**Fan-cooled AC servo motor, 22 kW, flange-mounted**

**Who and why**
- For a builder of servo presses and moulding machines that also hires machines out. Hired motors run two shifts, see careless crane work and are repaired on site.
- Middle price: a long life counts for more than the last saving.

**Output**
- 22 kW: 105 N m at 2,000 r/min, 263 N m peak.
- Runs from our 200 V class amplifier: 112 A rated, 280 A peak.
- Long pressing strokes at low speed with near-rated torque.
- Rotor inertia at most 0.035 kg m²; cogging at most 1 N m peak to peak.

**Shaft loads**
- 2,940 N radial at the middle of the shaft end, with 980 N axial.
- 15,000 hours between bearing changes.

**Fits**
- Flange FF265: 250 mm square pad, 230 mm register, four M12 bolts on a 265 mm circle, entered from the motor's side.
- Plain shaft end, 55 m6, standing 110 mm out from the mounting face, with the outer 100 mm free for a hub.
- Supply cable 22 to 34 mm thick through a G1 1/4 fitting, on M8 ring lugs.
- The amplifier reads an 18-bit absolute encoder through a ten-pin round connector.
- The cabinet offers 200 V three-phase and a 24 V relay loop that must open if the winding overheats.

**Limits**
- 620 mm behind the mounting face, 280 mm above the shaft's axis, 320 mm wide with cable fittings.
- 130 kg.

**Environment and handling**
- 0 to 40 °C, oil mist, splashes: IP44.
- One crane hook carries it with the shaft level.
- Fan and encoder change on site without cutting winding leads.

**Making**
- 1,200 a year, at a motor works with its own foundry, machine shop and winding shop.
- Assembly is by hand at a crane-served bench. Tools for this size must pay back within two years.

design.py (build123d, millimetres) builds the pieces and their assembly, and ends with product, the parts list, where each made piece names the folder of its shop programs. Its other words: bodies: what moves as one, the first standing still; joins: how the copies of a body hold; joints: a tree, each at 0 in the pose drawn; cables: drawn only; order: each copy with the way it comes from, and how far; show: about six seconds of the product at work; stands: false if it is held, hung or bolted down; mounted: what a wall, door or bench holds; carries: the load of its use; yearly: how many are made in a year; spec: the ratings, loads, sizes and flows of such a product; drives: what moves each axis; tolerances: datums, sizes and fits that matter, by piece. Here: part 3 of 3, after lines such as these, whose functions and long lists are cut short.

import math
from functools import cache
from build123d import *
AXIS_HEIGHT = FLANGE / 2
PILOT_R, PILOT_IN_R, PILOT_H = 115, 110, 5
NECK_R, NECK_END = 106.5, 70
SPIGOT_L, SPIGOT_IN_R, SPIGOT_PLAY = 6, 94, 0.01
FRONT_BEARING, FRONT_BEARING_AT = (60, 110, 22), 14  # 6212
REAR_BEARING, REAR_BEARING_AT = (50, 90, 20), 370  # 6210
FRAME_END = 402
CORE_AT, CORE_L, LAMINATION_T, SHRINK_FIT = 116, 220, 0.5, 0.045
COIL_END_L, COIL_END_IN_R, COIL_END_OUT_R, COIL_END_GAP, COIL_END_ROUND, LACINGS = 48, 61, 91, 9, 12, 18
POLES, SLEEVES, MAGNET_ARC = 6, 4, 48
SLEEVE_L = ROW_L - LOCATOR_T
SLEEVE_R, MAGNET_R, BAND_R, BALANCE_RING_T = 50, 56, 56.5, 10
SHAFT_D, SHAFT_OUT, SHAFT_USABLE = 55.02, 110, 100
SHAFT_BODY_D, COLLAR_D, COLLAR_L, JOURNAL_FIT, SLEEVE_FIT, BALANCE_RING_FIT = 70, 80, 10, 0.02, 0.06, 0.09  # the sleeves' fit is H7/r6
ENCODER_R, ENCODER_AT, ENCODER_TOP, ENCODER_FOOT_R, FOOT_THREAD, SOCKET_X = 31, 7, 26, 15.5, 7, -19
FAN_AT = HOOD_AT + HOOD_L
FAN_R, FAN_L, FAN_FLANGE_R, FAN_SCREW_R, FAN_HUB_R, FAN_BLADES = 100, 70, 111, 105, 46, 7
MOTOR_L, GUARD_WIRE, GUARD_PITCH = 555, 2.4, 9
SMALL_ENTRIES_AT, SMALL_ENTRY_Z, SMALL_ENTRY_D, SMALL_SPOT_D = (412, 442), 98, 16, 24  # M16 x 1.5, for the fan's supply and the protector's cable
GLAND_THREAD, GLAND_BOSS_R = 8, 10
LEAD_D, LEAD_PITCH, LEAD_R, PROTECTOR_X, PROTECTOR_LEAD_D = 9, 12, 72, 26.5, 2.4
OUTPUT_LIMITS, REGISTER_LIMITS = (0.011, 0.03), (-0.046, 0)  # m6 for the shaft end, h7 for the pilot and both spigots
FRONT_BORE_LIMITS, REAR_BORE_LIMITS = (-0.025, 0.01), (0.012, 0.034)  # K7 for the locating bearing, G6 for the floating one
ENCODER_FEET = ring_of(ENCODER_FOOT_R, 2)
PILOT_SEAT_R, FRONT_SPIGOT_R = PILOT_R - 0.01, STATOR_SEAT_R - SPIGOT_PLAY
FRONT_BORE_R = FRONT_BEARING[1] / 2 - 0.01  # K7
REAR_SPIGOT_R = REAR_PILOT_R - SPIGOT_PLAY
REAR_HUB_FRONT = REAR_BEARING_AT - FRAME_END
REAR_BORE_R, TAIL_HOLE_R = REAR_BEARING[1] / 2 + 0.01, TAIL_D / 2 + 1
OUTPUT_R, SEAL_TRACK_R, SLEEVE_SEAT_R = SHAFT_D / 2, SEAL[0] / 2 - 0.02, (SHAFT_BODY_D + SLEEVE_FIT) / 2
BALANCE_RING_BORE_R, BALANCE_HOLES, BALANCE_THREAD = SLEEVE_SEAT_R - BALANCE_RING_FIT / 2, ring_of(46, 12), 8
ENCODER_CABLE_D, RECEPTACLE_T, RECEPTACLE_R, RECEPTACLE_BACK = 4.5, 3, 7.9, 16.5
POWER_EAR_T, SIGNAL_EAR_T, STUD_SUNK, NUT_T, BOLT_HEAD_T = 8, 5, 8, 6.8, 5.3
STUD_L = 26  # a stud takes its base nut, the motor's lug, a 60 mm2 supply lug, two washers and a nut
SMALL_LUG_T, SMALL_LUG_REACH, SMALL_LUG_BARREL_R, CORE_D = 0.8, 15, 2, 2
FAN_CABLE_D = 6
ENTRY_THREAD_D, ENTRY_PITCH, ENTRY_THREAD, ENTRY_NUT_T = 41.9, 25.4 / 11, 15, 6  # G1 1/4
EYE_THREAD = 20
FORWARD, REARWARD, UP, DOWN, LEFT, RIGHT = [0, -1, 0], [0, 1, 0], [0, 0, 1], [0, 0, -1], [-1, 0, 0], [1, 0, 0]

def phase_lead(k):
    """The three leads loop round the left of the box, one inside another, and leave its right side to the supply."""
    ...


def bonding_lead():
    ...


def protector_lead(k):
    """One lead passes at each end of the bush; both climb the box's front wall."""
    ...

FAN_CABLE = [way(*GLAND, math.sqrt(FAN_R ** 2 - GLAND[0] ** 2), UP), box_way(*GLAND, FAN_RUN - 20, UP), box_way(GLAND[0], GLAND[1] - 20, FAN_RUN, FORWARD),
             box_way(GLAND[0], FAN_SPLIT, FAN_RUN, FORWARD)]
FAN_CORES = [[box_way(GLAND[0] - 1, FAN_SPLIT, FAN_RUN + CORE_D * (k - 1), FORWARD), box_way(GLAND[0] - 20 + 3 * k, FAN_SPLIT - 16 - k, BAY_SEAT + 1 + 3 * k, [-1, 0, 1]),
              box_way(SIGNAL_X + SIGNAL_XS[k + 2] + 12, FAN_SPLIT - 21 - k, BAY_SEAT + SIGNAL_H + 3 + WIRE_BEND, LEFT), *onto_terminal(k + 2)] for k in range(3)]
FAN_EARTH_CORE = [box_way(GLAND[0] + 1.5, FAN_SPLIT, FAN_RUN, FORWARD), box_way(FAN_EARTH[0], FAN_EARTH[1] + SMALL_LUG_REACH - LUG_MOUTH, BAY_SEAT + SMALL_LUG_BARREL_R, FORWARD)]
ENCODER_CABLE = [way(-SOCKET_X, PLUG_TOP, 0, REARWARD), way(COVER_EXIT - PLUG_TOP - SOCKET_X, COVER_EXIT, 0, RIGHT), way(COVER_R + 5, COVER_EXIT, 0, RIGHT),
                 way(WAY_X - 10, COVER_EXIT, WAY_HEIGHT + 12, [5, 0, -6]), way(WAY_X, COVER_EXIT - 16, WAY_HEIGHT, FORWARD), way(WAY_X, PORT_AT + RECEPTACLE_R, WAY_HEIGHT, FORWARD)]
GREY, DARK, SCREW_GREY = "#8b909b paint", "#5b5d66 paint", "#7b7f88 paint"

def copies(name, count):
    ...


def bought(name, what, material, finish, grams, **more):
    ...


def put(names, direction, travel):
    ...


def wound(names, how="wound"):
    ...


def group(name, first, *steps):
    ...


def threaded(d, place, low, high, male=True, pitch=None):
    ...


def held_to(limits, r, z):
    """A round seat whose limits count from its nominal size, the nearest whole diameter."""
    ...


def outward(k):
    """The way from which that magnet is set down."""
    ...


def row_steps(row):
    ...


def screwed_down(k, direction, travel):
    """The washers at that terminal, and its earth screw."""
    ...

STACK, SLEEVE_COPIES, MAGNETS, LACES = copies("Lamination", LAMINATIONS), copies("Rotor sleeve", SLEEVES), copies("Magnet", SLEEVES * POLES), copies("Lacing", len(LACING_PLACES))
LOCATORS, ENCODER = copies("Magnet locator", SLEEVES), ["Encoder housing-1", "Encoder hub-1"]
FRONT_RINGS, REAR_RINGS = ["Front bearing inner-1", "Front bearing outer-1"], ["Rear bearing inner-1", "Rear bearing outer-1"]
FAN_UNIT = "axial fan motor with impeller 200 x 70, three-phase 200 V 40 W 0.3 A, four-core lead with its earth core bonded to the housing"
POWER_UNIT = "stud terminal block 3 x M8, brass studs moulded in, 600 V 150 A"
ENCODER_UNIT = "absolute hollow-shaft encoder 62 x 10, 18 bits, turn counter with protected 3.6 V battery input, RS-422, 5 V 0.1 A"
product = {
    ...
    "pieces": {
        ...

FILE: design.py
        **bought("Eyebolt", "eyebolt DIN 580 M12", "steel", "#5f6366 paint", 180, threads=[threaded(12, (0, 0), 0, -EYE_THREAD)]),
        **bought("Encoder housing", ENCODER_UNIT, "aluminium", "aluminium", 135, threads=[threaded(3, p, ENCODER_AT, ENCODER_AT + FOOT_THREAD, male=False) for p in ENCODER_FEET]),
        **bought("Encoder hub", ENCODER_UNIT, "stainless steel", "stainless steel", 30),
        # Receptacle, cable, grommet and plug come to the line as one tested lead
        **bought("Board plug", "JST GH plug GHR-08V-S, 8 ways", "PA6", "white plastic", 0.2),
        **bought("Encoder receptacle", "circular receptacle CM10-R10P, 10 pins, potted behind", "aluminium", "nickel", 21),
        **bought("Cover grommet", "rubber grommet 13 x 4.5", "rubber NBR", "black rubber", 1.5),
        **bought("Entry gland", "EMC cable gland G1 1/4, 22 to 34, with strain relief, O-ring and sealing plug", "brass", "nickel", 240,
                 threads=[threaded(ENTRY_THREAD_D, (0, 0), 0, -ENTRY_THREAD, pitch=ENTRY_PITCH)]),
        **bought("Entry nut", "slotted locknut G1 1/4", "brass", "nickel", 27, threads=[threaded(ENTRY_THREAD_D, (0, 0), 0, ENTRY_NUT_T, male=False, pitch=ENTRY_PITCH)]),
        **bought("Small gland", "cable gland M16 x 1.5, 4.5 to 10, with strain relief, O-ring and sealing plug", "PA6", "black plastic", 8,
                 threads=[threaded(SMALL_ENTRY_D, (0, 0), 0, -GLAND_THREAD, pitch=1.5)]),
        **bought("Fan housing", FAN_UNIT, "aluminium", "black paint", 1600),
        **bought("Fan impeller", FAN_UNIT, "steel", "black paint", 700),
        **bought("Fan guard", "wire finger guard for a 200 mm fan", "steel", "zinc steel", 130),
        **bought("Power block", POWER_UNIT, "bakelite", "black plastic", 135),
        **bought("Power stud", POWER_UNIT, "brass", "brass", 20, threads=[threaded(8, (0, 0), -STUD_SUNK, -STUD_SUNK - STUD_L)]),
        **bought("Signal block", "barrier terminal block 5 x M4, 250 V 20 A", "bakelite", "black plastic", 45),
        **bought("Lug", "crimp ring lug 22 mm2 M8", "copper", "tin", 11),
        **bought("Fan earth lug", "crimp ring lug 1.25 mm2 M4", "copper", "tin", 0.8),
        "Cover O-ring": {"bought": "ORING 88x2"},
        "Fan gland": {"bought": "GLAND M12"},
        # Every screw but those of the lid, the terminals and the earth points is set in threadlocker, and the box's seat on sealant; neither has a join of its own
        "Front screw": {"bought": "ISO4762 M10x80", "finish": SCREW_GREY},
        "Retainer screw": {"bought": "ISO4762 M6x45", "finish": SCREW_GREY},
        "Rear screw": {"bought": "ISO4762 M10x35"},
        "Hood screw": {"bought": "ISO4762 M6x30"},
        "Fan screw": {"bought": "ISO4762 M5x80"},
        "Box screw": {"bought": "ISO4762 M6x16"},
        "Power block screw": {"bought": "ISO4762 M5x16"},
        "Signal block screw": {"bought": "ISO4762 M4x12"},
        "Cover screw": {"bought": "ISO4762 M4x12"},
        "Hub screw": {"bought": "ISO4762 M4x16"},
        "Receptacle screw": {"bought": "ISO4762 M3x10"},
        "Housing screw": {"bought": "ISO7045 M3x6"},
        "Wing screw": {"bought": "ISO7045 M4x8"},
        "Lid screw": {"bought": "ISO7045 M5x12"},
        "Earth screw": {"bought": "ISO4017 M8x16"},
        "Fan earth screw": {"bought": "ISO7045 M4x8"},
        "Fan earth washer": {"bought": "DIN137 M4"},
        "Base nut": {"bought": "ISO4032 M8", "material": "brass", "finish": "brass"},
        "Terminal nut": {"bought": "ISO4032 M8", "material": "brass", "finish": "brass"},
        "Washer": {"bought": "ISO7089 M8"},
        "Lock washer": {"bought": "DIN137 M8"},
    },
    "bodies": {
        "frame": ["Frame-1"],
        "rotor": ["Shaft-1", *copies("Key", 2), *SLEEVE_COPIES, *LOCATORS, *copies("Balance ring", 2), *MAGNETS, "Magnet band-1", "Front bearing inner-1", "Rear bearing inner-1",
                  "Shaft circlip-1", "Rotor circlip-1", "Encoder hub-1", "Hub screw-1"],
        "impeller": ["Fan impeller-1"],
    },
    "joins": [
        *[[name, below, "glue"] for name, below in zip(STACK[1:], STACK)],  # by the sheet's bonding varnish
        *[[name, "Frame-1", "press"] for name in (STACK[0], STACK[-1])],
        ["Slot liners-1", STACK[0], "glue"], ["Winding-1", "Slot liners-1", "glue"],
        ["Thermal protector-1", "Winding-1", "glue"],  # laced on, then varnished; its lacing is left out
        *[[name, "Winding-1", "tie"] for name in LACES],  # one tape runs round each coil end; its turns are drawn singly
        *[[name, "Shaft-1", "press"] for name in (*SLEEVE_COPIES, *copies("Balance ring", 2), "Front bearing inner-1", "Rear bearing inner-1")],
        *[[name, SLEEVE_COPIES[k // POLES], "glue"] for k, name in enumerate(MAGNETS)],
        *[["Magnet band-1", name, "glue"] for name in copies("Balance ring", 2)],
        ["Shaft circlip-1", "Shaft-1", "snap"], ["Rotor circlip-1", "Shaft-1", "snap"], ["Oil seal-1", "Front bracket-1", "press"],
        ["Front bearing outer-1", "Front bracket-1", "press"],
        ["Board plug-1", "Encoder housing-1", "press"],  # the plug also latches; its latch is left out
        ["Cover grommet-1", "Encoder cover-1", "snap"], ["Lid gasket-1", "Lid-1", "glue"], ["Rating plate-1", "Lid-1", "glue"],
    ],
    "joints": [
        {"name": "shaft", "type": "hinge", "on": "frame", "moves": "rotor", "at": [0, FRONT_BEARING_AT, AXIS_HEIGHT], "axis": REARWARD},
        {"name": "fan", "type": "hinge", "on": "frame", "moves": "impeller", "at": [0, FAN_AT + FAN_L / 2, AXIS_HEIGHT], "axis": REARWARD},
    ],
    "drives": [
        {"joint": "shaft", "by": ["Winding-1", "Magnet-1"], "rated": 105, "peak": 263, "speed": 2000 * 6, "brake": False},
        {"joint": "fan", "by": ["Fan housing-1", "Fan impeller-1"], "rated": 0.07, "peak": 0.12, "speed": 2800 * 6, "brake": False},
    ],
    # Supply rails and what they feed. The amplifier, breakers, contactor and stop button are in the machine's cabinet.
    # - Motor: three-phase PWM from the amplifier, 200 V, 112 A rated, 280 A peak: G1 1/4 gland, M8 studs U, V, W, then three 22 mm2 class H leads to the winding.
    #   The supply's cores run straight from the gland to the studs, 125 mm away; after a 40 mm lug they fan out on radii of 60 or more.
    # - Fan: three-phase 200 V, 0.3 A, from its own breaker: M16 gland, M4 terminals BU, BV, BW, then a four-core cable to the fan.
    # - Protector: 24 V, 0.1 A relay circuit: M16 gland, M4 terminals OHS1, OHS2, then two leads. Like the stop button, it opens the main contactor.
    # - Encoder: 5 V, 0.1 A and a 3.6 V battery line from the amplifier, with two serial pairs: receptacle, then a shielded lead to the encoder's socket.
    # - Earth: the supply's earth core goes to the M8 screw beside the entry. From a second one a 22 mm2 bonding lead runs to the rear bracket, which four M10 screws
    #   clamp to the frame, bare iron on bare iron. The frame has an M8 screw of its own for the machine's bonding strap, and the fan's fourth core an M4 screw
    #   in the box. Hood and lid bear on bare seats of the box. All earth seats are spot-faced and masked from paint.
    "cables": [
        *[{"d": LEAD_D, "finish": f"{colour} rubber", "through": phase_lead(k)} for k, colour in enumerate(("red", "white", "black"))],
        {"d": LEAD_D, "finish": "green rubber", "through": bonding_lead()},
        *[{"d": PROTECTOR_LEAD_D, "finish": "yellow rubber", "through": protector_lead(k)} for k in range(2)],
        {"d": FAN_CABLE_D, "finish": "black rubber", "through": FAN_CABLE},
        *[{"d": CORE_D, "finish": "brown plastic", "through": core} for core in FAN_CORES],
        {"d": CORE_D, "finish": "green plastic", "through": FAN_EARTH_CORE},
        {"d": ENCODER_CABLE_D, "finish": "grey plastic", "through": ENCODER_CABLE},
    ],
    "order": [
        {"put": ["Shaft-1"]},
        put("Balance ring-1", REARWARD, 320),
        put("Key-1", LEFT, 20),
        put("Key-2", RIGHT, 20),
        *[step for row in range(SLEEVES) for step in row_steps(row)],
        put("Balance ring-2", REARWARD, 90),
        put("Rotor circlip-1", REARWARD, 80),
        *[put(name, outward(k), 15) for k, name in enumerate(MAGNETS)],  # they are magnetised once the band is on
        wound("Magnet band-1"),
        put("Bearing retainer-1", FORWARD, 165),
        put(FRONT_RINGS, FORWARD, 150),
        put("Shaft circlip-1", FORWARD, 130),
        put(REAR_RINGS, REARWARD, 50),
        put("Front bracket-1", FORWARD, 190),
        put(copies("Retainer screw", 3), FORWARD, 60),
        group("core", STACK[0], *[put(name, REARWARD, 2) for name in STACK[1:]], wound("Slot liners-1", "threaded"), wound("Winding-1"),
              put("Thermal protector-1", REARWARD, 10), wound(LACES, "tied")),
        group("stator", "Frame-1", put("@core", REARWARD, FRAME_END - CORE_AT + COIL_END_L + 1)),

        put("@stator", REARWARD, 350),  # lowered over the rotor, which stands on its bracket
        put(copies("Front screw", 4), FORWARD, 100),
        put("Oil seal-1", FORWARD, 120),
        put("Wave spring-1", REARWARD, 35),
        # The leads have their lugs on from here on: these pass the bracket's window, the hood's and the box's throat, both ways
        group("rear end", "Rear bracket-1", put("Lug-5", FORWARD, 45), *screwed_down(5, FORWARD, 60)),
        put("@rear end", REARWARD, 60),
        put(copies("Rear screw", 4), REARWARD, 50),
        group("encoder", "Wing mount-1", put(ENCODER, REARWARD, 10), put(copies("Housing screw", 2), FORWARD, 12)),
        put("@encoder", REARWARD, 60),
        put("Hub screw-1", REARWARD, 30),
        put(copies("Wing screw", 2), REARWARD, 45),
        put("Board plug-1", REARWARD, 10),
        group("cover", "Encoder cover-1", put("Cover grommet-1", RIGHT, 12), put("Cover O-ring-1", FORWARD, 10)),
        put("@cover", REARWARD, 35),
        put(copies("Cover screw", 4), REARWARD, 40),
        put("Encoder receptacle-1", RIGHT, 25),  # its lead is laid into the frame's groove and between two fins of the bracket
        put(copies("Receptacle screw", 4), RIGHT, 20),
        *screwed_down(7, RIGHT, 25),
        put("Hood-1", REARWARD, 60),
        put(copies("Hood screw", 4), REARWARD, 55),
        put(["Fan housing-1", "Fan impeller-1"], REARWARD, 20),
        put("Fan guard-1", REARWARD, 20),
        put(copies("Fan screw", 4), REARWARD, 90),
        *[put(name, UP, 45) for name in copies("Lead bush", 2)],
        group("box", "Terminal box-1", put("Fan gland-1", DOWN, 35), put("Entry gland-1", RIGHT, 20), {"put": ["Entry nut-1"], "path": [[-15, 0, 0], [0, 0, 70]]},
              put(copies("Small gland", 2), RIGHT, 15), put(["Power block-1", *copies("Power stud", 3)], UP, 80),
              put(copies("Power block screw", 2), UP, 90), put(copies("Base nut", 3), UP, 60),
              put("Signal block-1", UP, 60), put(copies("Signal block screw", 2), UP, 70), *screwed_down(6, UP, 95)),
        put("@box", UP, 30),
        put(copies("Box screw", 4), UP, 140),
        put(copies("Lug", 4), UP, 60),
        put(copies("Washer", 3), UP, 60),
        put(copies("Lock washer", 3), UP, 60),
        put(copies("Terminal nut", 3), UP, 60),
        *screwed_down(4, UP, 75),
        *[put(name, UP, 65) for name in ("Fan earth lug-1", "Fan earth washer-1", "Fan earth screw-1")],
        group("lid", "Lid-1", put("Lid gasket-1", DOWN, 20), put("Rating plate-1", UP, 10)),
        put("@lid", UP, 20),
        put(copies("Lid screw", 4), UP, 20),
        put("Eyebolt-1", UP, 30),
    ],
    "show": [
        {"move": {"fan": 540}, "seconds": 0.8},
        {"move": {"shaft": 90, "fan": 1260}, "seconds": 0.7},
        {"move": {"shaft": 180, "fan": 1980}, "seconds": 0.7},
        {"move": {"shaft": 1080, "fan": 4140}, "seconds": 2, "steady": True},
        {"move": {"shaft": 0, "fan": 6120}, "seconds": 1.8},
    ],
    "tolerances": {"Balance ring": {"features": [{"at": [BALANCE_RING_BORE_R, 0, BALANCE_RING_T / 2], "size": "H7"}]},
                   "Rotor sleeve": {"features": [{"at": [0, SHAFT_BODY_D / 2, SLEEVE_L / 2], "size": "H7"}]},
                   "Shaft": {"features": [held_to(OUTPUT_LIMITS, OUTPUT_R, -SHAFT_OUT / 2)]},
                   "Front bracket": {"features": [held_to(REGISTER_LIMITS, PILOT_SEAT_R, -PILOT_H / 2), held_to(REGISTER_LIMITS, FRONT_SPIGOT_R, NECK_END + SPIGOT_L / 2),
                                                  held_to(FRONT_BORE_LIMITS, FRONT_BORE_R, FRONT_BEARING_AT + FRONT_BEARING[2] / 2)]},
                   "Rear bracket": {"features": [held_to(REGISTER_LIMITS, REAR_SPIGOT_R, -SPIGOT_L / 2), held_to(REAR_BORE_LIMITS, REAR_BORE_R, REAR_HUB_FRONT + REAR_BEARING[2] / 2)]}},
    "stands": False,
    "mounted": ["Front bracket-1"],
    "carries": [{"on": ["Shaft-1"], "newtons": 2940}],
    "spec": {
        "size": [None, MOTOR_L + SHAFT_OUT, 376],  # flange and lid are 250 wide
        "grams": 115000, "volts": 200, "watts": 22000, "ip": 44,
        "mates": [["Front bracket-1", "PCD 265"]],
        "loads": [{"joint": "shaft", "newton_metres": 263}, {"on": "Shaft-1", "newtons": 2940, "way": DOWN, "at": [0, -SHAFT_OUT / 2, AXIS_HEIGHT]},
                  {"on": "Shaft-1", "newtons": 980, "way": REARWARD, "at": [0, -SHAFT_OUT, AXIS_HEIGHT]}],
    },
}
